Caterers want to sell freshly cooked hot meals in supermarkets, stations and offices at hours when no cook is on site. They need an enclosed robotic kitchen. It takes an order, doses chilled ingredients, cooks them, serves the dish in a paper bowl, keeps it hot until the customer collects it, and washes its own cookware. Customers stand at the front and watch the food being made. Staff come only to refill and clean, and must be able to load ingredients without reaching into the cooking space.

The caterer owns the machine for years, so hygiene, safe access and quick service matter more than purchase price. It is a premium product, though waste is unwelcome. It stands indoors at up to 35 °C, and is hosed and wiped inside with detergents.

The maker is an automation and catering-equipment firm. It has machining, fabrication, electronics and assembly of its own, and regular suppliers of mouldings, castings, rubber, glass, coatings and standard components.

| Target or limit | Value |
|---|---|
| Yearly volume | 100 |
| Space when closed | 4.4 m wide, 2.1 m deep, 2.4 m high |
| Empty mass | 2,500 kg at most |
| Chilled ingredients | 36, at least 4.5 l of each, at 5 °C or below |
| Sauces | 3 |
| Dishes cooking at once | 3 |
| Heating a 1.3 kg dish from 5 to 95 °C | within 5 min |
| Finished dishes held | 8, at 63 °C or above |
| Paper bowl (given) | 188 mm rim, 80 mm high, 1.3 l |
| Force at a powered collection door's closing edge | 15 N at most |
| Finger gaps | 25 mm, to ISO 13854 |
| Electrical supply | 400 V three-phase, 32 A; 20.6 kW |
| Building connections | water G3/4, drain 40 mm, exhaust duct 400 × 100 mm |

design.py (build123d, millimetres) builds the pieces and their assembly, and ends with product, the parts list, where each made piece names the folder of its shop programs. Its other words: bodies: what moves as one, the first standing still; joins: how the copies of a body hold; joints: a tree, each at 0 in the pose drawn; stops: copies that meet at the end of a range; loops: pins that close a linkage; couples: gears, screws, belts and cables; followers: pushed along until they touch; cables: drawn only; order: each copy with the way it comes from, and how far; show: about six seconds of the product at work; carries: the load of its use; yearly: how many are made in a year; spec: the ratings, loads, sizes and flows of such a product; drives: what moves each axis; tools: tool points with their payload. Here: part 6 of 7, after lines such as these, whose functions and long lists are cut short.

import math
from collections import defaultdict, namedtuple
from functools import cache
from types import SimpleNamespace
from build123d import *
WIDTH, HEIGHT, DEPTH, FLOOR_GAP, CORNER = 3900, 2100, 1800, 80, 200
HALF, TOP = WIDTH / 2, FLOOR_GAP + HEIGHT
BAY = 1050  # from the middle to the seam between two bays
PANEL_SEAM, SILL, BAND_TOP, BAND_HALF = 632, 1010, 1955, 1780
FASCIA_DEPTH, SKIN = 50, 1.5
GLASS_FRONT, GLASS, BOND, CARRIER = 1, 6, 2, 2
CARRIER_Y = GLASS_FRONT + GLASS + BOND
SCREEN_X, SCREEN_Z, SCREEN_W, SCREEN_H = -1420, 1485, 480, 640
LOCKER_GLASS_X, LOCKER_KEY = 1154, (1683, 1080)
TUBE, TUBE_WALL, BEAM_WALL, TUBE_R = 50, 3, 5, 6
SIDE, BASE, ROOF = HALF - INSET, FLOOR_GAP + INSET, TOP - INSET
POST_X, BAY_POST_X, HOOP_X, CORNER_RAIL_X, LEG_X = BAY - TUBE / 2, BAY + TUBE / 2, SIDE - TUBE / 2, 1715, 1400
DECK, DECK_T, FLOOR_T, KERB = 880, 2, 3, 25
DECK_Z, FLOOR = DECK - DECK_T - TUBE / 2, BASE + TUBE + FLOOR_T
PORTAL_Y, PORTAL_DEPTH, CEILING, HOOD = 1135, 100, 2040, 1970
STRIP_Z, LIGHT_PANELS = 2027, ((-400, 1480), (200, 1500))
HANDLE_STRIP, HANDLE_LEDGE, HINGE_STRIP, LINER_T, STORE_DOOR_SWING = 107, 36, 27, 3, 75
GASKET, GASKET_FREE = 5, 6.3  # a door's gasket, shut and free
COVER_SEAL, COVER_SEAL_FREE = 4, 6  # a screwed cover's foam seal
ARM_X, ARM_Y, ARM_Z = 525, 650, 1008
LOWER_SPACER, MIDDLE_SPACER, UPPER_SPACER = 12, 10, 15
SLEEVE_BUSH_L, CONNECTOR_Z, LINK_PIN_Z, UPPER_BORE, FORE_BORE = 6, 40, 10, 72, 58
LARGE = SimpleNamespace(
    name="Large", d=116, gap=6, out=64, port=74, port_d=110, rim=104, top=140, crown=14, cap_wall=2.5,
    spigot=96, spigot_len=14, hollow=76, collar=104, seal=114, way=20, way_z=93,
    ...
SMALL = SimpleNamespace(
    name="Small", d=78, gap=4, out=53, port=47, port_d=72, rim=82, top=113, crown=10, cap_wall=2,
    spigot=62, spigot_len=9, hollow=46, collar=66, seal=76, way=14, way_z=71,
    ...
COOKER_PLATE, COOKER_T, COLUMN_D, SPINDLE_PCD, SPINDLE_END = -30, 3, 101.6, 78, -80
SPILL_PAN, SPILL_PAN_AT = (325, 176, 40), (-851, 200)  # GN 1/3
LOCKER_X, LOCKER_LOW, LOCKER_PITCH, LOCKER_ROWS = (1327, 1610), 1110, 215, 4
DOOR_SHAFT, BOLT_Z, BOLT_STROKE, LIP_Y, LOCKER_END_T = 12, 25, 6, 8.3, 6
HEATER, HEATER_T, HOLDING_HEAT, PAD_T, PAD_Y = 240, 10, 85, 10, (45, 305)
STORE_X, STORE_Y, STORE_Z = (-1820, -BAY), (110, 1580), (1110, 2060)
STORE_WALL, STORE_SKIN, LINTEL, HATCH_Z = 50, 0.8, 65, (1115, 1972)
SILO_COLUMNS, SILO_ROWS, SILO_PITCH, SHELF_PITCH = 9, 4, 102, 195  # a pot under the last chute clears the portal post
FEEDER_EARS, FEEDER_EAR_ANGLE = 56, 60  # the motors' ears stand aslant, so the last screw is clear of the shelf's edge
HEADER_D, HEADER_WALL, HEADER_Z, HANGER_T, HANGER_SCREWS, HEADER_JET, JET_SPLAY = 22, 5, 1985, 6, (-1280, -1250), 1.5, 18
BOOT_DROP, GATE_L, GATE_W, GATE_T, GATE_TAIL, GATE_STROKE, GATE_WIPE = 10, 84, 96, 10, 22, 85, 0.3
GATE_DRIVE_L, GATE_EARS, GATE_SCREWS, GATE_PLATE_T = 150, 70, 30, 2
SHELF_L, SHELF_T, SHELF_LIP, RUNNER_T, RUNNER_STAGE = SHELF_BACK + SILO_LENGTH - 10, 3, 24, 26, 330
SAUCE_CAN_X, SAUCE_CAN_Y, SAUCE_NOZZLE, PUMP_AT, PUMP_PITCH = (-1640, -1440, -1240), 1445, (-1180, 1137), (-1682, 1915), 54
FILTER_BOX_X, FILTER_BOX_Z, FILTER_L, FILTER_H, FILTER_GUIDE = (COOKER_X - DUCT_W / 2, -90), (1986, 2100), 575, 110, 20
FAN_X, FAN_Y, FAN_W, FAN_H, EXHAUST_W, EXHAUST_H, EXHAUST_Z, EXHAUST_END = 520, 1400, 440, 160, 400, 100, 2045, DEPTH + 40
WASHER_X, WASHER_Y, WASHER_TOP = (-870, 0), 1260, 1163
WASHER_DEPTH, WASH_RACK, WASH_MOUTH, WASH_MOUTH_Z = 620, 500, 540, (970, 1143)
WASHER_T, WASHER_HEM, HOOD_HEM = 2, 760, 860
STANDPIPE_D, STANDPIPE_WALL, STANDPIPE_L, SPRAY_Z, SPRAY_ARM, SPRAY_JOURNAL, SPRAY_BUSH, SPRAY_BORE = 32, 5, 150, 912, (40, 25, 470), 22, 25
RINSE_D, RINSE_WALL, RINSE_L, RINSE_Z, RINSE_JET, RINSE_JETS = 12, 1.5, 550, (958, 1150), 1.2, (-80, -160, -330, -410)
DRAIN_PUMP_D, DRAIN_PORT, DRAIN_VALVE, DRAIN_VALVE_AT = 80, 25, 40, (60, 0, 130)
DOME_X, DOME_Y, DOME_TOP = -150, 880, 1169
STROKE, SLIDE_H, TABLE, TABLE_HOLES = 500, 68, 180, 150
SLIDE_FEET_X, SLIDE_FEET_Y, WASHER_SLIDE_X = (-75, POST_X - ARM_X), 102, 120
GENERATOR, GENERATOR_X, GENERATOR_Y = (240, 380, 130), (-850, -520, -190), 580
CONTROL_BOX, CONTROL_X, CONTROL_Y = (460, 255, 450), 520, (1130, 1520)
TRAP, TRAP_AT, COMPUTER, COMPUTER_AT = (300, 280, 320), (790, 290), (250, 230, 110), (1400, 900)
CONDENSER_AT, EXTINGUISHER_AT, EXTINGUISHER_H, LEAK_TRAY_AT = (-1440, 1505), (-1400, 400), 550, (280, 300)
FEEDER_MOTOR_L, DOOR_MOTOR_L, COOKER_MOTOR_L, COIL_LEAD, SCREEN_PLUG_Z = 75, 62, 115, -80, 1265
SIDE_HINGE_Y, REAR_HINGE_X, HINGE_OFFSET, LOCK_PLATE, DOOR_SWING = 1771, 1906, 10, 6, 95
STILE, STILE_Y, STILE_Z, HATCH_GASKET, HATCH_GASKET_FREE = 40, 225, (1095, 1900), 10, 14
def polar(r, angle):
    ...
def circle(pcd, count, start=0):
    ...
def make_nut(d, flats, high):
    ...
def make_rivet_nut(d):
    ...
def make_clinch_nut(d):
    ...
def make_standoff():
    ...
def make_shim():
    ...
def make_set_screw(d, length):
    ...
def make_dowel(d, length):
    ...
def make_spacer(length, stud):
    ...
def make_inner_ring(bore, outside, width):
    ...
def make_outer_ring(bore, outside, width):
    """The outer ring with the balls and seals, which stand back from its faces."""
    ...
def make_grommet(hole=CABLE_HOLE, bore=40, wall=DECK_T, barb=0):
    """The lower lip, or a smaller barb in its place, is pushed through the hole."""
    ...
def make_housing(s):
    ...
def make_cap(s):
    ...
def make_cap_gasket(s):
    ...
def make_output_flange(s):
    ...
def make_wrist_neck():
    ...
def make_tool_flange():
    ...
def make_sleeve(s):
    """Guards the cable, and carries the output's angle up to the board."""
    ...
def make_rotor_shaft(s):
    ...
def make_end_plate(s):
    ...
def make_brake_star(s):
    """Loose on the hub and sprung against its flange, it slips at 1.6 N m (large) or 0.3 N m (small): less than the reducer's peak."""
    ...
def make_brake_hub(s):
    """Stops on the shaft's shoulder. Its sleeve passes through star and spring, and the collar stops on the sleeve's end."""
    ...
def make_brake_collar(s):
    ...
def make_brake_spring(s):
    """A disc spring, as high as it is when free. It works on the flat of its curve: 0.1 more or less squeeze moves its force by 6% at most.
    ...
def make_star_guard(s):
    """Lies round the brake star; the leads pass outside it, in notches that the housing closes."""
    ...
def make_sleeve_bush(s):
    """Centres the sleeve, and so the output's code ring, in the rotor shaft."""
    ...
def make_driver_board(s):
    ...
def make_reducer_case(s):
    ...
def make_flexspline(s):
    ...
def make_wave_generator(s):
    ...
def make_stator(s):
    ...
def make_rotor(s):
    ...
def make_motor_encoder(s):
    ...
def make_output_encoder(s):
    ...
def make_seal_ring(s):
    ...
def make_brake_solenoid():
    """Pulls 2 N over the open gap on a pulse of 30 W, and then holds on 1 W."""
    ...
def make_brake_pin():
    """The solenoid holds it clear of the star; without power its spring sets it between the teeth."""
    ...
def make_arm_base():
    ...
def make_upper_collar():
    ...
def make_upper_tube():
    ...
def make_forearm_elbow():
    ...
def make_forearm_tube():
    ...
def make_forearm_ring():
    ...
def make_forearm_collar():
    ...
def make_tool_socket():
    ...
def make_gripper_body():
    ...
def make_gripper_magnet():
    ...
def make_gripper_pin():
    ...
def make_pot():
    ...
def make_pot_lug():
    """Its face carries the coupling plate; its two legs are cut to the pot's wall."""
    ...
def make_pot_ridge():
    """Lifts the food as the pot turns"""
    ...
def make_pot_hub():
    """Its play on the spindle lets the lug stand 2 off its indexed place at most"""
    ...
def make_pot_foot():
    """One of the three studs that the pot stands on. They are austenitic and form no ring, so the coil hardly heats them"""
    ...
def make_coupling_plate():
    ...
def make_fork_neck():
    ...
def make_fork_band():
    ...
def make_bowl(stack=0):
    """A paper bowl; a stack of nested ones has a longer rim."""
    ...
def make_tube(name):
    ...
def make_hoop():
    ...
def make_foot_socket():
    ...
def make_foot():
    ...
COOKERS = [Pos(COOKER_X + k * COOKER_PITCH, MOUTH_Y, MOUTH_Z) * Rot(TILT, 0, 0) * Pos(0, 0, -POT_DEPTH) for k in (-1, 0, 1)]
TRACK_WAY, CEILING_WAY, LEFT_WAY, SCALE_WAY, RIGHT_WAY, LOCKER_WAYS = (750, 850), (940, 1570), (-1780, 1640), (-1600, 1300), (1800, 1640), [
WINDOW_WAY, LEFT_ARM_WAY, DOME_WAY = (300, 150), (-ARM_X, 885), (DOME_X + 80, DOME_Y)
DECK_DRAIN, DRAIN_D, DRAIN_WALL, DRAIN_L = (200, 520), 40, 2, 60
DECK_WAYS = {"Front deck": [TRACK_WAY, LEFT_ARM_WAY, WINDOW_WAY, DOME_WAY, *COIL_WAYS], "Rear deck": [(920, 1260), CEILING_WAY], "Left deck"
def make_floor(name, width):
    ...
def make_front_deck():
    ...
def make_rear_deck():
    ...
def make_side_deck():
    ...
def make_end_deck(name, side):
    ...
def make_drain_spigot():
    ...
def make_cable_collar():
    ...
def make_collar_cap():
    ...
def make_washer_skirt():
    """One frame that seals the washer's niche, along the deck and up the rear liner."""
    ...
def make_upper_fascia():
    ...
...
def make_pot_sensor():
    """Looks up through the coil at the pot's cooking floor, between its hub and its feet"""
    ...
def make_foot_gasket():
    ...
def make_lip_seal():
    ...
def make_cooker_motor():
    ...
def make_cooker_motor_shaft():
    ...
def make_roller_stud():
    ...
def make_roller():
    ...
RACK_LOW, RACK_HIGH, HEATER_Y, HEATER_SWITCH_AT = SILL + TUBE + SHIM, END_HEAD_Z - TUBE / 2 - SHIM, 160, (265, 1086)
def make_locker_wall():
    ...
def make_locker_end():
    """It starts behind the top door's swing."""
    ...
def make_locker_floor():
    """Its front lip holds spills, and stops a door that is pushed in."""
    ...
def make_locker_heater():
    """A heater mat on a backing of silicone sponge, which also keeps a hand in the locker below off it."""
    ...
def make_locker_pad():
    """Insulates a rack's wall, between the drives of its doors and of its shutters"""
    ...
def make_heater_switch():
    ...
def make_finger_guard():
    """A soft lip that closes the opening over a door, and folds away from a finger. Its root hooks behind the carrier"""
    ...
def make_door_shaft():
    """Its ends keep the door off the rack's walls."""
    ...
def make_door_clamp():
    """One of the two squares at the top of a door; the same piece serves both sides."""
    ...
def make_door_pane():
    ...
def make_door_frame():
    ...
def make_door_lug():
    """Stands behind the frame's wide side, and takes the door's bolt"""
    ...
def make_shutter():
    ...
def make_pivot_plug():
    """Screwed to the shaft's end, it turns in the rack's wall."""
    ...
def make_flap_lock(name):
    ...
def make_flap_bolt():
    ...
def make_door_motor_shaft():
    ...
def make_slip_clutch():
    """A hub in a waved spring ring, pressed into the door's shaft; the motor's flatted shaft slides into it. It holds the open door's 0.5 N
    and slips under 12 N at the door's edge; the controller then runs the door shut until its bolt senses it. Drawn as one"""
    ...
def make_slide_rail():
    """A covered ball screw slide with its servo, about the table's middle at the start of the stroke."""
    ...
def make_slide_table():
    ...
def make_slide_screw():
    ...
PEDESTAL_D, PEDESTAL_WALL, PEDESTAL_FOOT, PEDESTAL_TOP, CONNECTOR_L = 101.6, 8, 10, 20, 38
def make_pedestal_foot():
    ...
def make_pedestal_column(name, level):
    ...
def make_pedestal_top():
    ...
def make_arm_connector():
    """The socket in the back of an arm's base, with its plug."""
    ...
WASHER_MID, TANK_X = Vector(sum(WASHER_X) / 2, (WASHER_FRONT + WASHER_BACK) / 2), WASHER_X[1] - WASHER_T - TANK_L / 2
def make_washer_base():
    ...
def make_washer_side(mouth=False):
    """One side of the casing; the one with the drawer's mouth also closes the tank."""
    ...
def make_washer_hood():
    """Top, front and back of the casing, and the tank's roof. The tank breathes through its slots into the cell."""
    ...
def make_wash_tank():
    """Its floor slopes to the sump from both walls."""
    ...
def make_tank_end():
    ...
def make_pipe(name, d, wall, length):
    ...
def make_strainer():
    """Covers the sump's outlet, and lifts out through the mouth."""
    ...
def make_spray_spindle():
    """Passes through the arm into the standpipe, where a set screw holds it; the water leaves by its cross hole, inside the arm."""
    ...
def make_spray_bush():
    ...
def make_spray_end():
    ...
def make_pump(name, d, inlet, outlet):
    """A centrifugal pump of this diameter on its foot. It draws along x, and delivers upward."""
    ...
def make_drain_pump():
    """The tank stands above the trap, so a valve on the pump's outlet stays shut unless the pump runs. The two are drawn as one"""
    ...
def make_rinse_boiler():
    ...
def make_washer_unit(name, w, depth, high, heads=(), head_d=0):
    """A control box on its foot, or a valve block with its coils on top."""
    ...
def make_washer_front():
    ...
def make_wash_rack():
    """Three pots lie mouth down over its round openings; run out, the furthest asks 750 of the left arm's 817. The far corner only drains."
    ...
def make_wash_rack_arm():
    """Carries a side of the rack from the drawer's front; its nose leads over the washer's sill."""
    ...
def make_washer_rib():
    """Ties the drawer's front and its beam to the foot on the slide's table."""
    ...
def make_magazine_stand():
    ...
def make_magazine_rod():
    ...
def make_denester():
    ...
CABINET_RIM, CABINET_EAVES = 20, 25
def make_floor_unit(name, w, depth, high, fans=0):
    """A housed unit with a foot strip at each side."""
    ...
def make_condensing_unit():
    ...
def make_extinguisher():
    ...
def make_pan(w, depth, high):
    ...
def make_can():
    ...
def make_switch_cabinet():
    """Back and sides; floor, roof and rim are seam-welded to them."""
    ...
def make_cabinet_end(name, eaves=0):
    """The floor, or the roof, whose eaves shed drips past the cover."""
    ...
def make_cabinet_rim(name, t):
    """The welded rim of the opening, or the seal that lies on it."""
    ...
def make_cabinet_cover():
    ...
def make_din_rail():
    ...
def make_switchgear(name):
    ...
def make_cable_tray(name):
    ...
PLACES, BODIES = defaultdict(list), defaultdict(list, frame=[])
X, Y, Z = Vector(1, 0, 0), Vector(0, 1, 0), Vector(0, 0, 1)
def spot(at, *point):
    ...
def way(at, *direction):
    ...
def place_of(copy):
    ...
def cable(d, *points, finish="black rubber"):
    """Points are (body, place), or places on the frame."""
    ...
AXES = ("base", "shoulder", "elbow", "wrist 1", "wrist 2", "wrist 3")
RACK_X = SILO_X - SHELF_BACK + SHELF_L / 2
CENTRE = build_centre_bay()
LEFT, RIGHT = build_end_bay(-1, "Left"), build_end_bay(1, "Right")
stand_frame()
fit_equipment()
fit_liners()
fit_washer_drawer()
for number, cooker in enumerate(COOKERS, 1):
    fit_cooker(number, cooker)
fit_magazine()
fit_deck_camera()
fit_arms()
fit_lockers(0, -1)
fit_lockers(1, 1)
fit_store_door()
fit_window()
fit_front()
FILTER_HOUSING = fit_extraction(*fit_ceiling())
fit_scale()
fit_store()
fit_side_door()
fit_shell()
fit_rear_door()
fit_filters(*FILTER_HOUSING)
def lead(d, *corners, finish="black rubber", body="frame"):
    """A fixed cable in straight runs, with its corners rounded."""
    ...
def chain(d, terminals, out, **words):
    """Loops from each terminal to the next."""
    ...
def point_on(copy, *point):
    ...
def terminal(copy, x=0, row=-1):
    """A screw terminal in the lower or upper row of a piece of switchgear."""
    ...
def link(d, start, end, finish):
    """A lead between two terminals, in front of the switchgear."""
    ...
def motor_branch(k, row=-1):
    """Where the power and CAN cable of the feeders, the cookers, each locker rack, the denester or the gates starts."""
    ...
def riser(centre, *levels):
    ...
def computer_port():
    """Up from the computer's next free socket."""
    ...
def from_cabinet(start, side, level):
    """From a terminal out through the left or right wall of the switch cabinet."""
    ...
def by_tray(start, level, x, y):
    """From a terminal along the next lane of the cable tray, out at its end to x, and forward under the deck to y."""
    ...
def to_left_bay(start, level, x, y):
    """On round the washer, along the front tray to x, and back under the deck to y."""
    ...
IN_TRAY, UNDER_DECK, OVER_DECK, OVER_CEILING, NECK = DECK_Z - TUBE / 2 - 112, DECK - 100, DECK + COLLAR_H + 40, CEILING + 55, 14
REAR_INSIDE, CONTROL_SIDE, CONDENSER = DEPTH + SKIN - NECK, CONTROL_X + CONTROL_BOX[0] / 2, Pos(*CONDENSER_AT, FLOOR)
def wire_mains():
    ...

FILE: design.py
def wire_drives():
    top = FLOOR + CONTROL_BOX[2]
    plug, level = ARM_Y + LARGE.port_d / 2 + CONNECTOR_L, ARM_Z + CONNECTOR_Z
    lead(8, (-ARM_X, plug, level), (*LEFT_ARM_WAY, level), (*LEFT_ARM_WAY, 750), (400, LEFT_ARM_WAY[1], 750), (400, CONTROL_Y[0], 750), (400, CONTROL_Y[0], top))
    # The right arm's smooth, high-flex cable stands in a free arch, clear of the deck: a drag chain would trap food.
    carried = [("arm track", Vector(ARM_X, plug + y, level)) for y in (0, 25, 50)]
    x, y = TRACK_WAY
    cable(8, *carried, (570, 880, 1075), (700, 885, 1075), (x, y, 960), (x, y, DECK), (x, y, 800), (700, 1000, 720), (600, 1400, 690), (600, CONTROL_Y[1], top))
    motor = STROKE + TABLE / 2 + 150
    lead(8, (WASHER_SLIDE_X + motor, WASHER_Y, DECK + 40), (WASHER_SLIDE_X + motor + 22, WASHER_Y, OVER_DECK + 10), *riser(DECK_WAYS["Rear deck"][0], OVER_DECK + 10, 680), (680, CONTROL_Y[0], 660), (680, CONTROL_Y[0], top))
    lead(8, (ARM_X + motor - 50, ARM_Y - 30, DECK + 40), *riser(LOCKER_WAYS[0], OVER_DECK + 10, 560), (900, 1420, 560), (CONTROL_SIDE, 1420, 560))

    ends = [spot(cooker, 0, 0, SPINDLE_END - COOKER_MOTOR_L) for cooker in COOKERS[::-1]]
    lead(6, *by_tray(motor_branch(1), 1, 110, 480), ends[0] + (20, 40, -120), ends[0])
    chain(6, ends, Vector(0, 25, -140))

    rows = [PLACES["Feeder motor"][k:k + SILO_COLUMNS] for k in range(0, SILO_ROWS * SILO_COLUMNS, SILO_COLUMNS)]
    trunk = riser(STORE_WAY, 960, rows[-1][0].position.Z)
    lead(5, *to_left_bay(motor_branch(0), 1, -1700, LEFT_WAY[1]), *riser(LEFT_WAY, UNDER_DECK, 960), *trunk)
    for number, row in enumerate(rows, 1):
        body, ends = f"drawer {number}", [spot(at, 0, 0, -FEEDER_MOTOR_L) for at in row[::-1]]
        # A spiral lead follows each drawer out.
        turns = [ends[0] + (a + 4, 220 - 2.2 * k, b) for k in range(60) for a, b in [polar(17, 60 * k)]]
        cable(5, Vector(*trunk[0][:2], ends[0].Z), *turns, *[(body, ends[0] + p) for p in ((-10, 50, 0), (-14, 15, 8), (0, 0, 8))])
        chain(5, ends, X * -17, body=body)
    socket = spot(place_of("Dosing pump-2"), 30, 0, 40)
    lead(5, trunk[1], (*trunk[1][:2], socket.Z), socket - X * 50, socket)
    plugs = [spot(at, GATE_DRIVE_X - GATE_DRIVE_L / 2, *GATE_RODS[1]) for at in PLACES["Gate drive"][::-1]]
    lead(5, *to_left_bay(motor_branch(5), 2, -1560, SCALE_WAY[1]), *riser(SCALE_WAY, UNDER_DECK, plugs[0].Z - 70), plugs[0] - Vector(60, 0, 70), plugs[0] - X * 60, plugs[0])
    chain(5, plugs, X * -35)

    for column, side in enumerate((-1, 1)):
        motors = PLACES["Door motor"][2 * LOCKER_ROWS * column:][:2 * LOCKER_ROWS]
        ends = [spot(at, 0, 0, -DOOR_MOTOR_L) for at in motors]
        start = from_cabinet(motor_branch(2 + column), 1, 1)
        lead(5, *start, (1800, 1400, UNDER_DECK - 20 * column), *riser(LOCKER_WAYS[column], UNDER_DECK - 20 * column, 1100), ends[0] + X * side * 18, ends[0])
        chain(5, ends, X * side * 18)
        doors, shutters = [[spot(at, 0, 0, -42) for at in PLACES["Flap lock"][k::2][LOCKER_ROWS * column:][:LOCKER_ROWS]] for k in (0, 1)]
        locks = [lock for pair in zip(shutters, doors) for lock in pair]
        start, level = from_cabinet(terminal("Safety relay-1", 8 + 8 * column, 1), 1, 2), UNDER_DECK - 45 - 20 * column
        lead(4, *start, (1815, 1400, level), *riser(LOCKER_WAYS[column], level, locks[0].Z - 20), locks[0] + X * side * 14, locks[0], finish="yellow plastic")
        chain(4, locks, X * side * 14, finish="yellow plastic")
        switch, level = PLACES["Heater switch"][column], UNDER_DECK - 90 - 20 * column
        start, inlet = from_cabinet(terminal(f"Branch protector-{column + 1}", 18 - 16 * column), 1, 2), spot(switch, -16, 0, 28)
        lead(7, *start, (1830, 1400, level), *riser(LOCKER_WAYS[column], level, OVER_DECK + 30), inlet - Z * 40, inlet)
        chain(4, [ends[1], spot(switch, 0, 0, 40)], X * side * 30)
        for row in range(LOCKER_ROWS):
            x, z = LOCKER_X[column], LOCKER_LOW + row * LOCKER_PITCH
            for apart, finish in ((-1.5, "red plastic"), (1.5, "black plastic")):
                y, edge, end = HEATER_Y + apart, x + side * 90, spot(switch, 16, 0, 16 + 6 * row) + Y * 2 * apart
                lead(2, (edge, y + 8 * apart, z - SKIN - HEATER_T), (edge, y, z - 20), (end.X, y, z - 20), (end.X, y + 30, z + 15), (end.X, end.Y, z + 15), end, finish=finish)
    # The lockers' key switch, with which the staff open all doors, is an input of the nearest door motor.
    (x, z), level = LOCKER_KEY, LOCKER_LOW - 21.9
    lead(1.5, (x, GLASS_FRONT + KEY_NECK, z), (x, HEATER_Y, level), (LOCKER_X[1] + 175, HEATER_Y, level), spot(PLACES["Door motor"][2 * LOCKER_ROWS], -12.5, 0, -45))
    plug = place_of("Denester-1")
    lead(5, *from_cabinet(motor_branch(4), 1, 1), *riser(RIGHT_WAY, 560, 1100), spot(plug, 0, 220, -20), spot(plug, 0, 175, -20))


def wire_controls():
    blue, yellow = "#2d5fa8 plastic", "yellow plastic"
    for start, end in (("Power supply-1", "Motor contactor-1"), ("Motor contactor-1", "Motor contactor-2"), ("Motor contactor-2", "Branch protector-1"), ("Power supply-2", "Branch protector-2")):
        for x, finish in ((-12, "red plastic"), (0, blue)):
            link(6, terminal(start, x), terminal(end, x, 1), finish)  # 10 mm2
    for k in range(6):
        link(4, terminal("Branch protector-1", 6 * k - 18), motor_branch(k, 1), blue)
    link(4, terminal("PLC-1", -70), terminal("Terminal strip-1", 52, 1), "#6a3d9a plastic")  # CAN
    for x, unit in ((8, "PLC-1"), (16, "Safety relay-1")):
        link(4, terminal("Branch protector-2", x), terminal(unit, -16, 1), blue)
    # A second CAN line sets the washer and the three generators.
    ports = [(x + 60, GENERATOR_Y + GENERATOR[1] / 2, 250) for x in GENERATOR_X[::-1]]
    lead(5, *by_tray(terminal("PLC-1", 72), 1, 80, 1560), (80, 1560, FLOOR + 62), point_on("Washer control-1", 100, 0, 60), finish="#6a3d9a plastic")
    lead(5, point_on("Washer control-1", -20, -70, 120), point_on("Washer control-1", -20, -70, 190), (ports[0][0], 890, 340), Vector(ports[0]) + Y * 70, ports[0], finish="#6a3d9a plastic")
    chain(5, ports, Y * 40, finish="#6a3d9a plastic")
    cells = [(CHUTE_X - 15, at.position.Y - 50 * way(at, 0, 1, 0).Y, DECK + 9) for at in PLACES["Load cell"][::-1]]
    lead(4, *to_left_bay(terminal("PLC-1", -8), 1, -1680, SCALE_WAY[1]), *riser(SCALE_WAY, UNDER_DECK, OVER_DECK), (CHUTE_X - 165, SCALE_WAY[1], OVER_DECK), Vector(cells[0]) - X * 150, cells[0])
    chain(4, cells, X * -40)
    for channel in (1, 2):
        for piece in ("Contactor", "Motor contactor"):
            link(3, terminal("Safety relay-1", 8 * channel - 16, 1), terminal(f"{piece}-{channel}", 14), blue)
    x, z = REAR_FITTINGS[0]
    lead(5, *from_cabinet(terminal("Safety relay-1", -15), 1, 1), *riser(RIGHT_WAY, 560, z), (x, 1720, z), (x, REAR_INSIDE, z), finish=yellow)
    lead(5, *to_left_bay(terminal("Safety relay-1", -8), 1, -1720, LEFT_WAY[1]), *riser(LEFT_WAY, UNDER_DECK, z), (-x, 1720, z), (-x, REAR_INSIDE, z), finish=yellow)
    lead(5, *from_cabinet(terminal("Safety relay-1"), -1, 1), (950, CONTROL_Y[1], 450), (CONTROL_SIDE, CONTROL_Y[1], 450), finish=yellow)
    chain(5, [(CONTROL_SIDE, y, 480) for y in CONTROL_Y], X * 40, finish=yellow)
    window, right, left, side, rear = [[spot(at, 0, 0, z) for z in (-70, -33)] for at in PLACES["Guard lock"]]
    lead(5, *from_cabinet(terminal("Safety relay-1", 8), -1, 1), (960, 1400, 600), *riser(WINDOW_WAY, 600, OVER_DECK), *window, finish=yellow)
    lead(5, (-x, REAR_INSIDE, z - 8), (-x, 1700, z - 8), (15 - x, STORE_Y[1], z - 8), (15 - x, RACK_BOLT_Y[1] - TUBE, z - 8), (side[0].X, side[0].Y, z - 8), *side, finish=yellow)
    lead(5, *from_cabinet(terminal("Safety relay-1", 15), 1, 1), *riser(RIGHT_WAY, 560, OVER_DECK), (rear[0].X, rear[0].Y, OVER_DECK), *rear, finish=yellow)
    lead(5, *from_cabinet(terminal("Safety relay-1", 19), -1, 2), (1010, 1450, 170), (1010, right[0].Y, 170), *right, finish=yellow)
    chain(5, [right[1], left[1]], Y * 25, finish=yellow)
    valve = Vector(*EXTINGUISHER_AT, FLOOR + EXTINGUISHER_H - 35) - Y * 20
    lead(5, *left[::-1], (valve.X, left[0].Y, left[0].Z), (valve.X, left[0].Y, valve.Z), valve, finish=yellow)
    for lock, box in zip((window, side), PLACES["Stop box"]):
        chain(5, [lock[1], spot(box, 0, 21, 15)], way(box, 0, 25, 0), finish=yellow)
    for k, ((y, z), neck) in enumerate(((BEACON_AT, NECK), (LOCK_AT, KEY_NECK))):
        lead(4, *from_cabinet(terminal("PLC-1", -30 + 10 * k), 1, 1), *riser(RIGHT_WAY, 560, z), (1860, y, z), (SIDE + SKIN - neck, y, z))

    # Lights
    lamps = [Vector(x, y, HOOD) for x, y in LIGHT_PANELS[::-1]]
    low, over, behind = Z * 10, EXHAUST_Z + EXHAUST_H / 2 + 15, FAN_Y + FAN_W / 2 + 80
    start, x = from_cabinet(terminal("Branch protector-2", -4), -1, 2), lamps[0].X + 25
    lead(6, *start, *riser(CEILING_WAY, 620, over), (820, behind, over), (x, behind, over), (x, behind, HOOD + 12), lamps[0] + (10, 30, 12), lamps[0] + Z * 12, lamps[0])
    chain(5, lamps, low)
    plug = Vector(STRIP_LEAD_X, PORTAL_Y, STRIP_Z - 3)
    lead(5, lamps[0], lamps[0] + low, Vector(plug.X, plug.Y + 45, HOOD) + low, plug + Y * 45, plug)

    # The computer's supply, and its network
    lead(6, *from_cabinet(terminal("Branch protector-2", -14), 1, 0), (1800, 1300, 400), *computer_port()[::-1])
    lead(6, *from_cabinet(terminal("PLC-1", 25), 1, 0), (1815, 1300, 420), *computer_port()[::-1], finish=blue)
    lead(6, *computer_port(), (820, 1060, 380), (CONTROL_SIDE, 1060, 380), finish=blue)
    chain(6, [(CONTROL_SIDE, y, 380) for y in CONTROL_Y], X * 40, finish=blue)
    lead(6, *computer_port(), (1200, DOME_Y + 30, 810), (DOME_WAY[0] + 80, DOME_Y + 30, 810), *riser(DOME_WAY, 815, OVER_DECK), (DOME_X, DOME_Y, OVER_DECK + 70), (DOME_X, DOME_Y, DOME_TOP - 70 - NECK), finish=blue)
    for x, y in CEILING_CAMERAS:
        lead(6, *computer_port(), (980, 1400, 620), *riser(CEILING_WAY, 640, OVER_CEILING), (900, PORTAL_Y, OVER_CEILING), (x, y, OVER_CEILING), (x, y, CEILING + NECK))
    z = SCREEN_PLUG_Z
    lead(8, *computer_port(), (1200, 900, 700), (-1700, 900, 700), *riser(LEFT_WAY, 700, OVER_DECK), (-1500, 115, OVER_DECK), (-1500, 107, 1065), (-1490, 85, 1120), (SCREEN_X, 85, z), (SCREEN_X, FASCIA_DEPTH - 3, z))
    x, z = REAR_FITTINGS[2]
    lead(6, *computer_port(), (1860, 1000, 400), (1865, 1640, 340), (x, 1720, z), (x, REAR_INSIDE, z), finish=blue)


def plumb_washer():
    grey, white, blue = "grey rubber", "white plastic", "#2d5fa8 rubber"
    # Wash: from the sump through the pump to the spray arm. The drain pump empties the wash pump's volute.
    sump, inlet, outlet, arm = point_on("Drain spigot-2", 0, 0, DRAIN_L), point_on("Wash pump-1", 170, 0, 80), point_on("Wash pump-1", 105, 0, 180), point_on("Standpipe-1", 0, 0, STANDPIPE_L)
    lead(DRAIN_D, sump, (sump.X, sump.Y, inlet.Z), inlet, finish=grey)
    lead(STANDPIPE_D, outlet, outlet + Z * 130, arm - Z * 130, arm, finish=grey)
    tap, drain = point_on("Wash pump-1", 105, -63, 50), point_on("Drain pump-1", 110, 0, 50)
    lead(16, tap, (tap.X, drain.Y, drain.Z), drain, finish=grey)
    # Rinse: from the valve's first way through the boiler to the four rinse pipes; its second way rinses the chutes.
    ways, cold, hot = [point_on("Inlet valve-1", 45, y, 25) for y in (12, -12)], point_on("Rinse boiler-1", -130, 0, 220), point_on("Rinse boiler-1", 130, 0, 220)
    ends = [spot(at, 0, 0, RINSE_L) for at in PLACES["Rinse pipe"]]
    lead(10, ways[0], ways[0] + X * 90, ways[0] + (90, 0, 290), cold + Z * 95, cold, finish=blue)
    lead(10, hot, hot + Z * 200, ends[0] + (-160, 0, -260), ends[0] - X * 160, ends[0], finish=blue)
    chain(10, ends, X * -90, finish=blue)
    header, up = point_on("Header inlet-1", 0, 0, 18), ways[1] + (130, 0, 440)
    lead(8, ways[1], ways[1] + X * 130, up, (LEFT_WAY[0], up.Y, up.Z), *riser(LEFT_WAY, up.Z, 980), *riser(STORE_WAY, 980, HEADER_Z), (header.X, STORE_WAY[1], HEADER_Z), header + (0, 90, -60), header - Z * 60, header, finish=blue)
    # Detergent goes into the wash pump, and rinse aid into the boiler.
    for k, port in enumerate((point_on("Wash pump-1", 105, -42, 136), point_on("Rinse boiler-1", 80, 0, 195))):
        head = point_on("Dosing pump-1", -10, k * PUMP_PITCH, 95)
        level = port.Z + 70
        lead(6, head, (head.X, head.Y, level), (TANK_X, head.Y, level), (port.X, port.Y - 60, level), port, finish=white)
    for x, load in ((-20, point_on("Dosing pump-1", -30, 0, 30)), (-60, point_on("Drain pump-1", -40, 0, 40))):
        port = point_on("Washer control-1", x, -90, load.Z - FLOOR - WASHER_T)
        lead(6, port, (port.X, load.Y, load.Z), load)
    for k, load in enumerate((point_on("Wash pump-1", 0, 0, 139), point_on("Inlet valve-1", -22, 0, 75), point_on("Inlet valve-1", 22, 0, 75), point_on("Wash pump-1", 105, 42, 136))):
        port, level = point_on("Washer control-1", -80, 20 * k - 70, 120), 510 + 20 * k
        lead(6, port, (port.X, port.Y, level), (load.X, load.Y, level), load)
    port, coil = point_on("Washer control-1", -80, 10, 120), point_on("Drain pump-1", *Vector(DRAIN_VALVE_AT) + (0, DRAIN_VALVE, DRAIN_VALVE / 2 - 2))
    lead(6, port, (port.X, port.Y, 680), (coil.X, coil.Y, 680), coil)
    lead(10, point_on("Washer control-1", -100, 20, 105), point_on("Rinse boiler-1", 210, 0, 105))


def lay_pipes():
    (x, z), wall, valve = REAR_FITTINGS[1], WASHER_X[0], point_on("Inlet valve-1", -45, 0, 25)
    lead(19, (-x, REAR_INSIDE, z), (-x, 1690, z), (wall - 170, 1690, z), (wall - 170, valve.Y, z), (wall - 170, valve.Y, valve.Z), valve, finish="#2d5fa8 rubber")
    # Washer and deck drain into the trap, close behind the lower panel; its straight pipe falls 1 in 25 to the outlet.
    (x, z), inlet, back = DRAIN_AT, TRAP_AT[0] - 90, TRAP_AT[1] + TRAP[1] / 2
    outlet = point_on("Drain pump-1", *DRAIN_VALVE_AT) + Z * DRAIN_VALVE
    lead(DRAIN_PORT, outlet, outlet + Z * 200, (200, 1080, 445), (200, 700, 435), (inlet, 700, 425), (inlet, back, 420), finish="grey rubber")
    lead(DRAIN_D, (*DECK_DRAIN, DECK - DECK_T - DRAIN_L), (*DECK_DRAIN, 680), (inlet + 60, back + 160, 460), (inlet + 60, back, 430), finish="grey rubber")
    lead(DRAIN_D, (x, back, 390), (x, back + 150, 385), (x, back + 330, z + 42), (x, REAR_INSIDE, z), finish="grey plastic")
    for k, (can, (a, b)) in enumerate(zip(PLACES["Canister"][2:], circle(14, 3))):
        cap, head, nozzle = spot(can, 0, 50, 280), spot(place_of("Dosing pump-2"), 0, (k - 1) * PUMP_PITCH, 95), Vector(*SAUCE_NOZZLE) + (a, b)
        lead(8, cap, (cap.X, cap.Y, head.Z - 10), head + (0, 100, -10), head - Z * 10, finish="white rubber")
        lead(8, head + Z * 10, head + (0, 50, 10), (nozzle.X, head.Y + 50, head.Z + 10), nozzle + Z * (head.Z - 60), nozzle + Z * (STORE_Z[0] + STORE_WALL + 4), finish="white rubber")
    for k, can in enumerate(PLACES["Canister"][:2]):
        cap, head = spot(can, 0, 50, 280), point_on("Dosing pump-1", 10, k * PUMP_PITCH, 95)
        lead(6, cap, (cap.X, cap.Y, 540), (cap.X, 900, 540), (120, head.Y, 540), (head.X, head.Y, 540), head, finish="white plastic")
    pan = spot(CONDENSER, -170, 0, 3)  # the cooler's condensate runs to the warm pan of the condensing unit
    lead(10, (RACK_X - 175, CHEEK_Y + 88, 1260), *riser(STORE_WAY, 1240, 990), *riser(SCALE_WAY, OVER_DECK + 10, 600), pan + Z * 300, pan, finish="white plastic")
    # Suction line, liquid line and the cooler fans' lead
    for k, (d, stub, finish) in enumerate(((10, (-95, -120, 130), "copper"), (6, (-190, 200, 150), "copper"), (6, (-95, -120, 90), "grey plastic"))):
        start, level, inlet = spot(CONDENSER, *stub), 1000 + 20 * k, 1340 + 30 * k
        lead(d, start, *riser(LEFT_WAY, start.Z, level), *riser(STORE_WAY, level, inlet), (RACK_X - 175, CHEEK_Y + 128, inlet), finish=finish)
    nozzles, level = [(x, y, CEILING + NECK) for x, y in NOZZLES[::-1]], OVER_CEILING + 25
    lead(10, (*EXTINGUISHER_AT, FLOOR + EXTINGUISHER_H), (*EXTINGUISHER_AT, 735), (950, EXTINGUISHER_AT[1], 735), (950, 1450, 735), *riser(CEILING_WAY, 735, level), (900, NOZZLES[0][1], level), (*NOZZLES[-1], level), nozzles[0], finish="stainless steel")
    chain(10, nozzles, Z * 50, finish="stainless steel")
    inlets = [point - X * NECK for point in DUCT_NOZZLES]
    corner = inlets[0] - X * 45
    lead(10, nozzles[-1], (*NOZZLES[0], level), (corner.X, NOZZLES[0][1], level), corner, inlets[0], finish="stainless steel")
    chain(10, inlets, X * -45, finish="stainless steel")


wire_mains()
wire_drives()
wire_controls()
plumb_washer()
lay_pipes()


# ---------------------------------------------------------------- One order, from the pour to the next dose

def moment(seconds, left, right, stir, **others):
    move = {f"{side} {axis}": angle for side, angles in (("left", left), ("right", right)) for axis, angle in zip(AXES, angles)}
    move.update({f"pot {k}": stir for k in (1, 2, 3)})
    move.update({name.replace("_", " "): value for name, value in others.items()})
    return {"move": move, "seconds": seconds}


SHOW = [
    moment(1, (1, 8, -8, 38, 2, -93), (6, 0, 1, 1, 10, 0), 150, spray_arm=360),
    moment(1.6, (60, -15, 5, -152, 9, -160), (-30, 22, -35, 167, 9, -180), 380, arm_track=250, bolt_7=BOLT_STROKE),
    moment(1.6, (89, -28, 19, -151, 55, -160), (-70, 28, -60, 148, 208, -180), 610, arm_track=500, shutter_7=90),
    moment(0.8, (112, 46, 31, -65, 32, -160), (-88, 16, -40, 156, 190, -180), 730, washer_slide=125),
    moment(0.8, (152, 45, 8, -89, -23, -160), (-106, 14, -36, 158, 172, -180), 850, washer_slide=250, gate_5=GATE_STROKE),
    moment(0.2, (151, 48, 6, -88, -20, -160), (), 880, door_bolt_2=BOLT_STROKE),
    moment(1.6, (), (), 1080, washer_slide=500, feeder_5=360, feeder_14=360, feeder_23=360, feeder_32=360, door_2=90),
]


def copies(piece, shape):
    return [at * shape for at in PLACES[piece]]


if __name__ == "__main__":
    assembly = Compound(children=[
        *copies("Centre post", make_tube("Centre post")),  # Centre post
        *copies("Bay post", make_tube("Bay post")),  # Bay post
        *copies("Portal post", make_tube("Portal post")),  # Portal post
        *copies("Long rail", make_tube("Long rail")),  # Long rail
        *copies("Rear post", make_tube("Rear post")),  # Rear post
        *copies("Rear rail", make_tube("Rear rail")),  # Rear rail
        *copies("Cross rail", make_tube("Cross rail")),  # Cross rail
        *copies("Depth rail", make_tube("Depth rail")),  # Depth rail
        *copies("Side rail", make_tube("Side rail")),  # Side rail
        *copies("Long beam", make_tube("Long beam")),  # Long beam
        *copies("Cross beam", make_tube("Cross beam")),  # Cross beam
        *copies("Short beam", make_tube("Short beam")),  # Short beam
        *copies("Store bearer", make_tube("Store bearer")),  # Store bearer
        *copies("Store leg", make_tube("Store leg")),  # Store leg
        *copies("Hoop", make_hoop()),  # Hoop
        *copies("Foot socket", make_foot_socket()),  # Foot socket
        *copies("Foot", make_foot()),  # Foot
        *copies("Centre floor", make_floor("Centre floor", BAY - 20)),  # Centre floor
        *copies("End floor", make_floor("End floor", CORNER_RAIL_X - BAY_POST_X + 20)),  # End floor
        *copies("Left deck", make_end_deck("Left deck", -1)),  # Left deck
        *copies("Right deck", make_end_deck("Right deck", 1)),  # Right deck
        *copies("Front deck", make_front_deck()),  # Front deck
        *copies("Rear deck", make_rear_deck()),  # Rear deck
        *copies("Side deck", make_side_deck()),  # Side deck
        *copies("Drain spigot", make_drain_spigot()),  # Drain spigot
        *copies("Cable collar", make_cable_collar()),  # Cable collar
        *copies("Collar cap", make_collar_cap()),  # Collar cap
        *copies("Washer skirt", make_washer_skirt()),  # Washer skirt
        *copies("Screen bracket", make_screen_bracket()),  # Screen bracket
        *copies("Duct", make_duct()),  # Duct
        *copies("Duct end", make_duct_end()),  # Duct end
        *copies("Duct floor", make_duct_floor()),  # Duct floor
        *copies("Filter wall", make_filter_wall()),  # Filter wall
        *copies("Filter box", make_filter_box()),  # Filter box
        *copies("Filter lid", make_filter_lid()),  # Filter lid
        *copies("Filter guide", make_filter_guide()),  # Filter guide
        *copies("Filter rim", make_filter_rim()),  # Filter rim
        *copies("Silo comb", make_silo_comb()),  # Silo comb
        *copies("Camera post", make_camera_post()),  # Camera post
        *copies("Chute", make_chute()),  # Chute
        *copies("Chute front", make_chute_front()),  # Chute front
        *copies("Chute curtain", make_chute_curtain()),  # Chute curtain
        *copies("Chute guide", make_chute_guide()),  # Chute guide
        *copies("Rinse header", make_pipe("Rinse header", HEADER_D, HEADER_WALL, HEADER_L)),  # Rinse header
        *copies("Header hanger", make_header_hanger()),  # Header hanger
        *copies("Header inlet", make_header_inlet()),  # Header inlet
        *copies("Rack cheek", make_rack_cheek()),  # Rack cheek
        *copies("Store spacer", make_store_spacer()),  # Store spacer
        *copies("Silo shelf", make_silo_shelf()),  # Silo shelf
        *copies("Cooker foot", make_cooker_foot()),  # Cooker foot
        *copies("Foot gasket", make_foot_gasket()),  # Foot gasket
        *copies("Cooker cradle", make_cooker_cradle()),  # Cooker cradle
        *copies("Door clamp", make_door_clamp()),  # Door clamp
        *copies("Door frame", make_door_frame()),  # Door frame
        *copies("Pedestal foot", make_pedestal_foot()),  # Pedestal foot
        *copies("Washer front", make_washer_front()),  # Washer front
        *copies("Wash rack", make_wash_rack()),  # Wash rack
        *copies("Wash rack arm", make_wash_rack_arm()),  # Wash rack arm
        *copies("Washer rib", make_washer_rib()),  # Washer rib
        *copies("Magazine stand", make_magazine_stand()),  # Magazine stand
        *copies("Cable tray", make_cable_tray("Cable tray")),  # Cable tray
        *copies("Front tray", make_cable_tray("Front tray")),  # Front tray
        *copies("Fork neck", make_fork_neck()),  # Fork neck
        *copies("Fork band", make_fork_band()),  # Fork band
        *copies("Upper fascia", make_upper_fascia()),  # Upper fascia
        *copies("Lower fascia", make_lower_fascia()),  # Lower fascia
        *copies("Upper rim", make_fascia_rim(TOP - SILL)),  # Upper rim
        *copies("Lower rim", make_fascia_rim(FLOOR_GAP - SILL)),  # Lower rim
        *copies("Lower panel", make_centre_panel("Lower panel")),  # Lower panel
        *copies("Upper panel", make_centre_panel("Upper panel")),  # Upper panel
        *copies("Top fascia", make_centre_panel("Top fascia")),  # Top fascia

        *copies("Locker wall", make_locker_wall()),  # Locker wall
        *copies("Locker end", make_locker_end()),  # Locker end
        *copies("Locker floor", make_locker_floor()),  # Locker floor
        *copies("Shutter", make_shutter()),  # Shutter
        *copies("Weld bush 48", make_weld_bush(FASCIA_DEPTH - SKIN)),  # Weld bush 48
        *copies("Weld bush 39", make_weld_bush(FASCIA_DEPTH - CARRIER_Y - CARRIER)),  # Weld bush 39
        *copies("Window carrier", make_window_layer(CARRIER, clear=False, low=SILL)),  # Window carrier
        *copies("Glass ledge", make_glass_ledge()),  # Glass ledge
        *copies("Screen carrier", make_screen_layer(CARRIER)),  # Screen carrier
        *copies("Locker carrier", make_locker_layer("Locker carrier", CARRIER, lap=25)),  # Locker carrier
        *copies("Window tape", make_window_layer(BOND, clear=False)),  # Window tape
        *copies("Locker tape", make_locker_layer("Locker tape", BOND)),  # Locker tape
        *copies("Window glass", make_window_layer(GLASS)),  # Window glass
        *copies("Screen glass", make_screen_layer(GLASS + BOND)),  # Screen glass
        *copies("Locker glass", make_locker_layer("Locker glass", GLASS, LOCKER_GLASS_X)),  # Locker glass
        *copies("Glass strip", make_glass_strip()),  # Glass strip
        *copies("Glass clip", make_glass_clip()),  # Glass clip
        *copies("Door pane", make_door_pane()),  # Door pane
        *copies("Touchscreen", make_touchscreen()),  # Touchscreen
        *copies("Right side panel", make_side_panel()),  # Right side panel
        *copies("Left rear panel", make_rear_end_panel("Left rear panel")),  # Left rear panel
        *copies("Right rear panel", make_rear_end_panel("Right rear panel")),  # Right rear panel
        *copies("Side door", make_side_door()),  # Side door
        *copies("Door rib", make_door_rib()),  # Door rib
        *copies("Door stile", make_box_tube("Door stile")),  # Door stile
        *copies("Side rib", make_side_rib()),  # Side rib
        *copies("Hinge doubler", make_hinge_doubler()),  # Hinge doubler
        *copies("Latch doubler", make_latch_doubler()),  # Latch doubler
        *copies("Lock doubler", make_lock_doubler()),  # Lock doubler
        *copies("Pull doubler", make_pull_doubler()),  # Pull doubler
        *copies("Latch case", make_latch_case()),  # Latch case
        *copies("Latch cam", make_latch_cam()),  # Latch cam
        *copies("Stay track", make_stay_track()),  # Stay track
        *copies("Door stay", make_door_stay()),  # Door stay
        *copies("Stay bush", make_stay_bush()),  # Stay bush
        *copies("Sash rail", make_sash("Sash rail")),  # Sash rail
        *copies("Sash stile", make_sash("Sash stile")),  # Sash stile
        *copies("Strut lug", make_strut_lug()),  # Strut lug
        *copies("Window hinge base", make_window_hinge_base()),  # Window hinge base
        *copies("Window hinge neck", make_window_hinge_neck()),  # Window hinge neck
        *copies("Strut cylinder", make_strut_cylinder()),  # Strut cylinder
        *copies("Strut rod", make_strut_rod()),  # Strut rod
        *copies("Strut stud", make_strut_stud()),  # Strut stud
        *copies("Guard lock", make_guard_lock()),  # Guard lock
        *copies("Lock plate", make_lock_plate()),  # Lock plate
        *copies("Ejector case", make_ejector_case()),  # Ejector case
        *copies("Ejector pin", make_ejector_pin()),  # Ejector pin
        *copies("Lock block", make_box_tube("Lock block")),  # Lock block
        *copies("Panel peg", make_panel_peg()),  # Panel peg
        *copies("Strike plate", make_strike_plate()),  # Strike plate
        *copies("Catch magnet", make_catch_magnet()),  # Catch magnet
        *copies("Catch stud", make_catch_stud()),  # Catch stud
        *copies("Catch socket", make_catch_socket()),  # Catch socket
        *copies("Door hinge base", make_hinge_base("Door hinge base", SKIN, DOOR_SWING)),  # Door hinge base
        *copies("Door hinge leaf", make_hinge_leaf("Door hinge leaf")),  # Door hinge leaf
        *copies("Door pull", make_door_pull()),  # Door pull
        *copies("Spill pan", make_pan(*SPILL_PAN)),  # Spill pan
        *copies("Lower side", make_lower_side()),  # Lower side
        *copies("Roof corner", make_roof_corner()),  # Roof corner
        *copies("Roof panel", make_roof_panel()),  # Roof panel
        *copies("Roof rib", make_box_tube("Roof rib")),  # Roof rib
        *copies("Rear panel", make_rear_panel("Rear panel")),  # Rear panel
        *copies("Exhaust panel", make_rear_panel("Exhaust panel")),  # Exhaust panel
        *copies("Rear door", make_rear_door()),  # Rear door
        *copies("Service cover", make_service_cover()),  # Service cover
        *copies("Switch cabinet", make_switch_cabinet()),  # Switch cabinet
        *copies("Cabinet floor", make_cabinet_end("Cabinet floor")),  # Cabinet floor
        *copies("Cabinet roof", make_cabinet_end("Cabinet roof", CABINET_EAVES)),  # Cabinet roof
        *copies("Cabinet rim", make_cabinet_rim("Cabinet rim", 2)),  # Cabinet rim
        *copies("Cabinet seal", make_cabinet_rim("Cabinet seal", COVER_SEAL_FREE)),  # Cabinet seal
        *copies("Cabinet cover", make_cabinet_cover()),  # Cabinet cover
        *copies("Emergency stop", make_fitting((44, 0), (44, 8), (26, 8), (26, 20), (40, 20), (40, 32, 4))),  # Emergency stop
        *copies("Stop box", make_stop_box()),  # Stop box
        *copies("Main switch", make_main_switch()),  # Main switch
        *copies("Network socket", make_fitting((40, 0), (40, 6), (30, 6), (30, 22, 2))),  # Network socket
        *copies("Water inlet", make_fitting((42, 0), (42, 8), (26.4, 8), (26.4, 26, 1), bore=15)),  # Water inlet
        *copies("Drain outlet", make_fitting((64, 0), (64, 5), (DRAIN_D, 5), (DRAIN_D, 36, 1), bore=DRAIN_D - 2 * DRAIN_WALL, thread=DRAIN_NECK)),  # Drain outlet
        *copies("Beacon", make_fitting((40, 0), (40, 4), (36, 4), (36, 22, 6))),  # Beacon
        *copies("Key switch", make_fitting((22, 0), (22, 5, 1), thread=16, neck=KEY_NECK)),  # Key switch
        *copies("Fire nozzle", make_fitting((22, 0), (22, 12), (14, 12), (14, 28, 3), bore=3, thread=16)),  # Fire nozzle
        *copies("Camera", make_camera()),  # Camera
        *copies("Panel nut M32", make_nut(32, 38, 6)),  # Panel nut M32
        *copies("Panel nut M50", make_nut(DRAIN_NECK, 60, 6)),  # Panel nut M50
        *copies("Panel nut M16", make_nut(16, 22, 5)),  # Panel nut M16
        *copies("Cell liner", make_cell_liner()),  # Cell liner
        *copies("Ceiling", make_ceiling()),  # Ceiling
        *copies("Ceiling beam", make_box_tube("Ceiling beam")),  # Ceiling beam
        *copies("Ceiling joist", make_box_tube("Ceiling joist")),  # Ceiling joist
        *copies("Store door pan", make_store_door_pan()),  # Store door pan
        *copies("Hood", make_hood()),  # Hood
        *copies("Stiffener", make_box_tube("Stiffener")),  # Stiffener
        *copies("Portal rib", make_box_tube("Portal rib")),  # Portal rib
        *copies("Side liner", make_side_liner()),  # Side liner
        *copies("Rear liner", make_rear_liner()),  # Rear liner
        *copies("Store door plate", make_store_door_plate()),  # Store door plate
        *copies("Light panel", make_light("Light panel", 210, 330)),  # Light panel
        *copies("Light strip", make_light("Light strip", 2 * (BAY - TUBE) - 10, 22)),  # Light strip
        *copies("Grease baffle", make_grease_baffle()),  # Grease baffle
        *copies("Baffle gasket", make_baffle_gasket()),  # Baffle gasket
        *copies("Fine filter", make_filter("Fine filter", 20)),  # Fine filter
        *copies("Carbon filter", make_filter("Carbon filter", 15)),  # Carbon filter
        *copies("Extractor fan", make_extractor_fan()),  # Extractor fan
        *copies("Exhaust duct", make_flat_duct(EXHAUST_END - FAN_Y - FAN_W / 2)),  # Exhaust duct
        *copies("Fan duct", make_flat_duct(FAN_X - FAN_W / 2 - FILTER_BOX_X[1])),  # Fan duct
        *copies("Filter hatch", make_filter_hatch()),  # Filter hatch
        *copies("Filter seal", make_filter_seal()),  # Filter seal
        *copies("Filter cover", make_filter_cover()),  # Filter cover
        *copies("Store door foam", make_store_door_foam()),  # Store door foam
        *copies("Store door gasket", make_gasket(HATCH_W + 80, HATCH_H + 80)),  # Store door gasket
        *copies("Hatch gasket", make_gasket(STORE_L - 10, HATCH_Z[1] - HATCH_Z[0] - 7, free=HATCH_GASKET_FREE)),  # Hatch gasket
        *copies("Washer gasket", make_gasket(WASH_MOUTH + 26, WASH_MOUTH_Z[1] - WASH_MOUTH_Z[0] + 26, 12)),  # Washer gasket
        *copies("Wall sleeve", make_wall_sleeve()),  # Wall sleeve
        *copies("Runner outer", make_runner_end("Runner outer", 0, 232, 10)),  # Runner outer
        *copies("Runner middle", make_runner_middle()),  # Runner middle
        *copies("Runner inner", make_runner_end("Runner inner", RUNNER_T - 8, -232, RUNNER_T - 10)),  # Runner inner
        *copies("Store door handle", make_store_door_handle()),  # Store door handle
        *copies("Hinge base", make_hinge_base("Hinge base", GASKET + 3, STORE_DOOR_SWING)),  # Hinge base
        *copies("Store floor skin", make_store_layer("floor", STORE_SKIN)),  # Store floor skin
        *copies("Store floor core", make_store_layer("floor", STORE_WALL - 2 * STORE_SKIN)),  # Store floor core
        *copies("Store roof skin", make_store_layer("roof", STORE_SKIN)),  # Store roof skin
        *copies("Store roof core", make_store_layer("roof", STORE_WALL - 2 * STORE_SKIN)),  # Store roof core
        *copies("Store end skin", make_store_layer("end", STORE_SKIN)),  # Store end skin
        *copies("Store end core", make_store_layer("end", STORE_WALL - 2 * STORE_SKIN)),  # Store end core
        *copies("Store wall skin", make_store_layer("wall", STORE_SKIN)),  # Store wall skin
        *copies("Store wall core", make_store_layer("wall", STORE_WALL - 2 * STORE_SKIN)),  # Store wall core
        *copies("Store hatch skin", make_store_layer("hatch", STORE_SKIN)),  # Store hatch skin
        *copies("Store hatch core", make_store_layer("hatch", STORE_WALL - 2 * STORE_SKIN)),  # Store hatch core
        *copies("Store lintel skin", make_store_layer("lintel", STORE_SKIN)),  # Store lintel skin
        *copies("Store lintel core", make_store_layer("lintel", STORE_WALL - 2 * STORE_SKIN)),  # Store lintel core
        *copies("Outlet boot", make_outlet_boot()),  # Outlet boot
        *copies("Outlet gate", make_outlet_gate()),  # Outlet gate
        *copies("Gate drive", make_gate_drive()),  # Gate drive
        *copies("Gate yoke", make_gate_yoke()),  # Gate yoke
        *copies("Gate plate", make_gate_plate()),  # Gate plate
        *copies("Silo", make_silo()),  # Silo
        *copies("Silo lid", make_silo_lid()),  # Silo lid
        *copies("Auger", make_auger()),  # Auger
        *copies("Auger shaft", make_auger_shaft()),  # Auger shaft
        *copies("Auger hub", make_auger_hub()),  # Auger hub
        *copies("Auger clip", make_auger_clip()),  # Auger clip
        *copies("Hub seal", make_hub_seal()),  # Hub seal
        *copies("Feeder motor", make_gear_motor("Feeder motor", 37, FEEDER_MOTOR_L, FEEDER_EARS, 10)),  # Feeder motor
        *copies("Feeder shaft", make_feeder_shaft()),  # Feeder shaft
        *copies("Feeder dog", make_feeder_dog()),  # Feeder dog
        *copies("Evaporator", make_evaporator()),  # Evaporator
        *copies("Dosing pump", make_dosing_pump()),  # Dosing pump
        *copies("Sauce nozzle", make_sauce_nozzle()),  # Sauce nozzle
        *copies("Canister", make_can()),  # Canister
        *copies("Cooker column", make_cooker_column()),  # Cooker column
        *copies("Cooker shell", make_cooker_shell()),  # Cooker shell
        *copies("Induction coil", make_induction_coil()),  # Induction coil
        *copies("Pot sensor", make_pot_sensor()),  # Pot sensor
        *copies("Spindle housing", make_spindle_housing()),  # Spindle housing
        *copies("Spindle", make_spindle()),  # Spindle
        *copies("Lip seal", make_lip_seal()),  # Lip seal
        *copies("Cooker motor", make_cooker_motor()),  # Cooker motor
        *copies("Cooker motor shaft", make_cooker_motor_shaft()),  # Cooker motor shaft
        *copies("Set screw M4x5", make_set_screw(4, 5)),  # Set screw M4x5
        *copies("Roller stud", make_roller_stud()),  # Roller stud
        *copies("Roller", make_roller()),  # Roller
        *copies("Locker heater", make_locker_heater()),  # Locker heater
        *copies("Heater switch", make_heater_switch()),  # Heater switch
        *copies("Locker pad", make_locker_pad()),  # Locker pad
        *copies("Finger guard", make_finger_guard()),  # Finger guard
        *copies("Slip clutch", make_slip_clutch()),  # Slip clutch
        *copies("Door shaft", make_door_shaft()),  # Door shaft
        *copies("Pivot plug", make_pivot_plug()),  # Pivot plug
        *copies("Door motor", make_gear_motor("Door motor", 25, DOOR_MOTOR_L, 40, 6)),  # Door motor
        *copies("Door motor shaft", make_door_motor_shaft()),  # Door motor shaft
        *copies("Flap lock", make_flap_lock("Flap lock")),  # Flap lock
        *copies("Flap bolt", make_flap_bolt()),  # Flap bolt
        *copies("Door lug", make_door_lug()),  # Door lug
        *copies("Slide rail", make_slide_rail()),  # Slide rail
        *copies("Slide table", make_slide_table()),  # Slide table
        *copies("Slide screw", make_slide_screw()),  # Slide screw
        *copies("Left pedestal column", make_pedestal_column("Left pedestal column", DECK)),  # Left pedestal column
        *copies("Right pedestal column", make_pedestal_column("Right pedestal column", DECK + SLIDE_H)),  # Right pedestal column
        *copies("Arm connector", make_arm_connector()),  # Arm connector
        *copies("Load cell", make_load_cell()),  # Load cell
        *copies("Scale tray", make_scale_tray()),  # Scale tray
        *copies("Pedestal top", make_pedestal_top()),  # Pedestal top
        *copies("Washer base", make_washer_base()),  # Washer base
        *copies("Washer side", make_washer_side()),  # Washer side
        *copies("Washer face", make_washer_side(mouth=True)),  # Washer face
        *copies("Washer hood", make_washer_hood()),  # Washer hood
        *copies("Wash tank", make_wash_tank()),  # Wash tank
        *copies("Tank end", make_tank_end()),  # Tank end
        *copies("Standpipe", make_pipe("Standpipe", STANDPIPE_D, STANDPIPE_WALL, STANDPIPE_L)),  # Standpipe
        *copies("Rinse pipe", make_pipe("Rinse pipe", RINSE_D, RINSE_WALL, RINSE_L)),  # Rinse pipe
        *copies("Strainer", make_strainer()),  # Strainer
        *copies("Spray spindle", make_spray_spindle()),  # Spray spindle
        *copies("Spray arm", make_box_tube("Spray arm")),  # Spray arm
        *copies("Spray end", make_spray_end()),  # Spray end
        *copies("Spray bush", make_spray_bush()),  # Spray bush
        *copies("Wash pump", make_pump("Wash pump", 140, DRAIN_D, STANDPIPE_D)),  # Wash pump
        *copies("Drain pump", make_drain_pump()),  # Drain pump
        *copies("Rinse boiler", make_rinse_boiler()),  # Rinse boiler
        *copies("Inlet valve", make_washer_unit("Inlet valve", 90, 50, 45, (-22, 22), 32)),  # Inlet valve
        *copies("Washer control", make_washer_unit("Washer control", 200, 180, 120)),  # Washer control
        *copies("Magazine rod", make_magazine_rod()),  # Magazine rod
        *copies("Denester", make_denester()),  # Denester
        *copies("Bowl", make_bowl()),  # Bowl
        *copies("Bowl stack", make_bowl(335)),  # Bowl stack
        *copies("Induction generator", make_floor_unit("Induction generator", *GENERATOR, fans=2)),  # Induction generator
        *copies("Arm control box", make_floor_unit("Arm control box", *CONTROL_BOX, fans=2)),  # Arm control box
        *copies("Grease trap", make_floor_unit("Grease trap", *TRAP)),  # Grease trap
        *copies("GPU computer", make_floor_unit("GPU computer", *COMPUTER, fans=2)),  # GPU computer
        *copies("Condensing unit", make_condensing_unit()),  # Condensing unit
        *copies("Extinguisher", make_extinguisher()),  # Extinguisher
        *copies("DIN rail", make_din_rail()),  # DIN rail
        *copies("Residual current breaker", make_switchgear("Residual current breaker")),  # Residual current breaker
        *copies("Breaker bank", make_switchgear("Breaker bank")),  # Breaker bank
        *copies("Contactor", make_switchgear("Contactor")),  # Contactor
        *copies("Power supply", make_switchgear("Power supply")),  # Power supply
        *copies("PLC", make_switchgear("PLC")),  # PLC
        *copies("Safety relay", make_switchgear("Safety relay")),  # Safety relay
        *copies("Terminal strip", make_switchgear("Terminal strip")),  # Terminal strip
        *copies("Load breakers", make_switchgear("Load breakers")),  # Load breakers
        *copies("Motor contactor", make_switchgear("Motor contactor")),  # Motor contactor
        *copies("Branch protector", make_switchgear("Branch protector")),  # Branch protector
        *copies("Large housing", make_housing(LARGE)),  # Large housing
        *copies("Large cap", make_cap(LARGE)),  # Large cap
        *copies("Large output flange", make_output_flange(LARGE)),  # Large output flange
        *copies("Large sleeve", make_sleeve(LARGE)),  # Large sleeve
        *copies("Large rotor shaft", make_rotor_shaft(LARGE)),  # Large rotor shaft
        *copies("Large cap gasket", make_cap_gasket(LARGE)),  # Large cap gasket
        *copies("Large end plate", make_end_plate(LARGE)),  # Large end plate
        *copies("Large brake star", make_brake_star(LARGE)),  # Large brake star
        *copies("Large brake hub", make_brake_hub(LARGE)),  # Large brake hub
        *copies("Large brake collar", make_brake_collar(LARGE)),  # Large brake collar
        *copies("Large brake spring", make_brake_spring(LARGE)),  # Large brake spring
        *copies("Large star guard", make_star_guard(LARGE)),  # Large star guard
        *copies("Large sleeve bush", make_sleeve_bush(LARGE)),  # Large sleeve bush
        *copies("Large driver board", make_driver_board(LARGE)),  # Large driver board
        *copies("Large reducer case", make_reducer_case(LARGE)),  # Large reducer case
        *copies("Large flexspline", make_flexspline(LARGE)),  # Large flexspline
        *copies("Large wave generator", make_wave_generator(LARGE)),  # Large wave generator
        *copies("Large stator", make_stator(LARGE)),  # Large stator
        *copies("Large rotor", make_rotor(LARGE)),  # Large rotor
        *copies("Large motor encoder", make_motor_encoder(LARGE)),  # Large motor encoder
        *copies("Large output encoder", make_output_encoder(LARGE)),  # Large output encoder
        *copies("Large seal ring", make_seal_ring(LARGE)),  # Large seal ring
        *copies("Small housing", make_housing(SMALL)),  # Small housing
        *copies("Small cap", make_cap(SMALL)),  # Small cap
        *copies("Small output flange", make_output_flange(SMALL)),  # Small output flange
        *copies("Small sleeve", make_sleeve(SMALL)),  # Small sleeve
        *copies("Small rotor shaft", make_rotor_shaft(SMALL)),  # Small rotor shaft
        *copies("Small cap gasket", make_cap_gasket(SMALL)),  # Small cap gasket
        *copies("Small end plate", make_end_plate(SMALL)),  # Small end plate
        *copies("Small brake star", make_brake_star(SMALL)),  # Small brake star
        *copies("Small brake hub", make_brake_hub(SMALL)),  # Small brake hub
        *copies("Small brake collar", make_brake_collar(SMALL)),  # Small brake collar
        *copies("Small brake spring", make_brake_spring(SMALL)),  # Small brake spring
        *copies("Small star guard", make_star_guard(SMALL)),  # Small star guard
        *copies("Small sleeve bush", make_sleeve_bush(SMALL)),  # Small sleeve bush
        *copies("Small driver board", make_driver_board(SMALL)),  # Small driver board
        *copies("Small reducer case", make_reducer_case(SMALL)),  # Small reducer case
        *copies("Small flexspline", make_flexspline(SMALL)),  # Small flexspline
        *copies("Small wave generator", make_wave_generator(SMALL)),  # Small wave generator
        *copies("Small stator", make_stator(SMALL)),  # Small stator
        *copies("Small rotor", make_rotor(SMALL)),  # Small rotor
        *copies("Small motor encoder", make_motor_encoder(SMALL)),  # Small motor encoder
        *copies("Small output encoder", make_output_encoder(SMALL)),  # Small output encoder
        *copies("Small seal ring", make_seal_ring(SMALL)),  # Small seal ring
        *copies("Brake solenoid", make_brake_solenoid()),  # Brake solenoid
        *copies("Brake pin", make_brake_pin()),  # Brake pin
        *copies("Wrist neck", make_wrist_neck()),  # Wrist neck
        *copies("Tool flange", make_tool_flange()),  # Tool flange
        *copies("Arm base", make_arm_base()),  # Arm base
        *copies("Upper collar", make_upper_collar()),  # Upper collar
        *copies("Forearm collar", make_forearm_collar()),  # Forearm collar
        *copies("Upper tube", make_upper_tube()),  # Upper tube
        *copies("Forearm tube", make_forearm_tube()),  # Forearm tube
        *copies("Forearm elbow", make_forearm_elbow()),  # Forearm elbow
        *copies("Forearm ring", make_forearm_ring()),  # Forearm ring
        *copies("Tool socket", make_tool_socket()),  # Tool socket
        *copies("Gripper body", make_gripper_body()),  # Gripper body
        *copies("Gripper pin", make_gripper_pin()),  # Gripper pin
        *copies("Gripper magnet", make_gripper_magnet()),  # Gripper magnet
        *copies("Pot", make_pot()),  # Pot
        *copies("Pot ridge", make_pot_ridge()),  # Pot ridge
        *copies("Pot lug", make_pot_lug()),  # Pot lug
        *copies("Pot hub", make_pot_hub()),  # Pot hub
        *copies("Pot foot", make_pot_foot()),  # Pot foot
        *copies("Coupling plate", make_coupling_plate()),  # Coupling plate
        *copies("Bearing 6805 inner", make_inner_ring(25, 37, 7)),  # Bearing 6805 inner
        *copies("Bearing 6805 outer", make_outer_ring(25, 37, 7)),  # Bearing 6805 outer
        *copies("Bearing 6802 inner", make_inner_ring(15, 24, 5)),  # Bearing 6802 inner
        *copies("Bearing 6802 outer", make_outer_ring(15, 24, 5)),  # Bearing 6802 outer
        *copies("Bearing 6003 inner", make_inner_ring(17, 35, 10)),  # Bearing 6003 inner
        *copies("Bearing 6003 outer", make_outer_ring(17, 35, 10)),  # Bearing 6003 outer
        *copies("Spacer M3x12", make_spacer(LOWER_SPACER, 10)),  # Spacer M3x12
        *copies("Spacer M3x10", make_spacer(MIDDLE_SPACER, 6)),  # Spacer M3x10
        *copies("Spacer M3x15", make_spacer(15, 6)),  # Spacer M3x15
        *copies("Dowel 6x12", make_dowel(6, 12)),  # Dowel 6x12
        *copies("Dowel 8x20", make_dowel(8, 20)),  # Dowel 8x20
        *copies("Dowel 4x8", make_dowel(4, 8)),  # Dowel 4x8
        *copies("Nut M16", make_nut(16, 24, 8)),  # Nut M16
        *copies("Grommet", make_grommet()),  # Grommet
        *copies("Shim", make_shim()),  # Shim
        *copies("Rivet nut M4", make_rivet_nut(4)),  # Rivet nut M4
        *copies("Rivet nut M5", make_rivet_nut(5)),  # Rivet nut M5
        *copies("Rivet nut M6", make_rivet_nut(6)),  # Rivet nut M6
        *copies("Rivet nut M8", make_rivet_nut(8)),  # Rivet nut M8
        *copies("Clinch nut M5", make_clinch_nut(5)),  # Clinch nut M5
        *copies("Clinch nut M6", make_clinch_nut(6)),  # Clinch nut M6
        *copies("Standoff M5x6", make_standoff()),  # Standoff M5x6
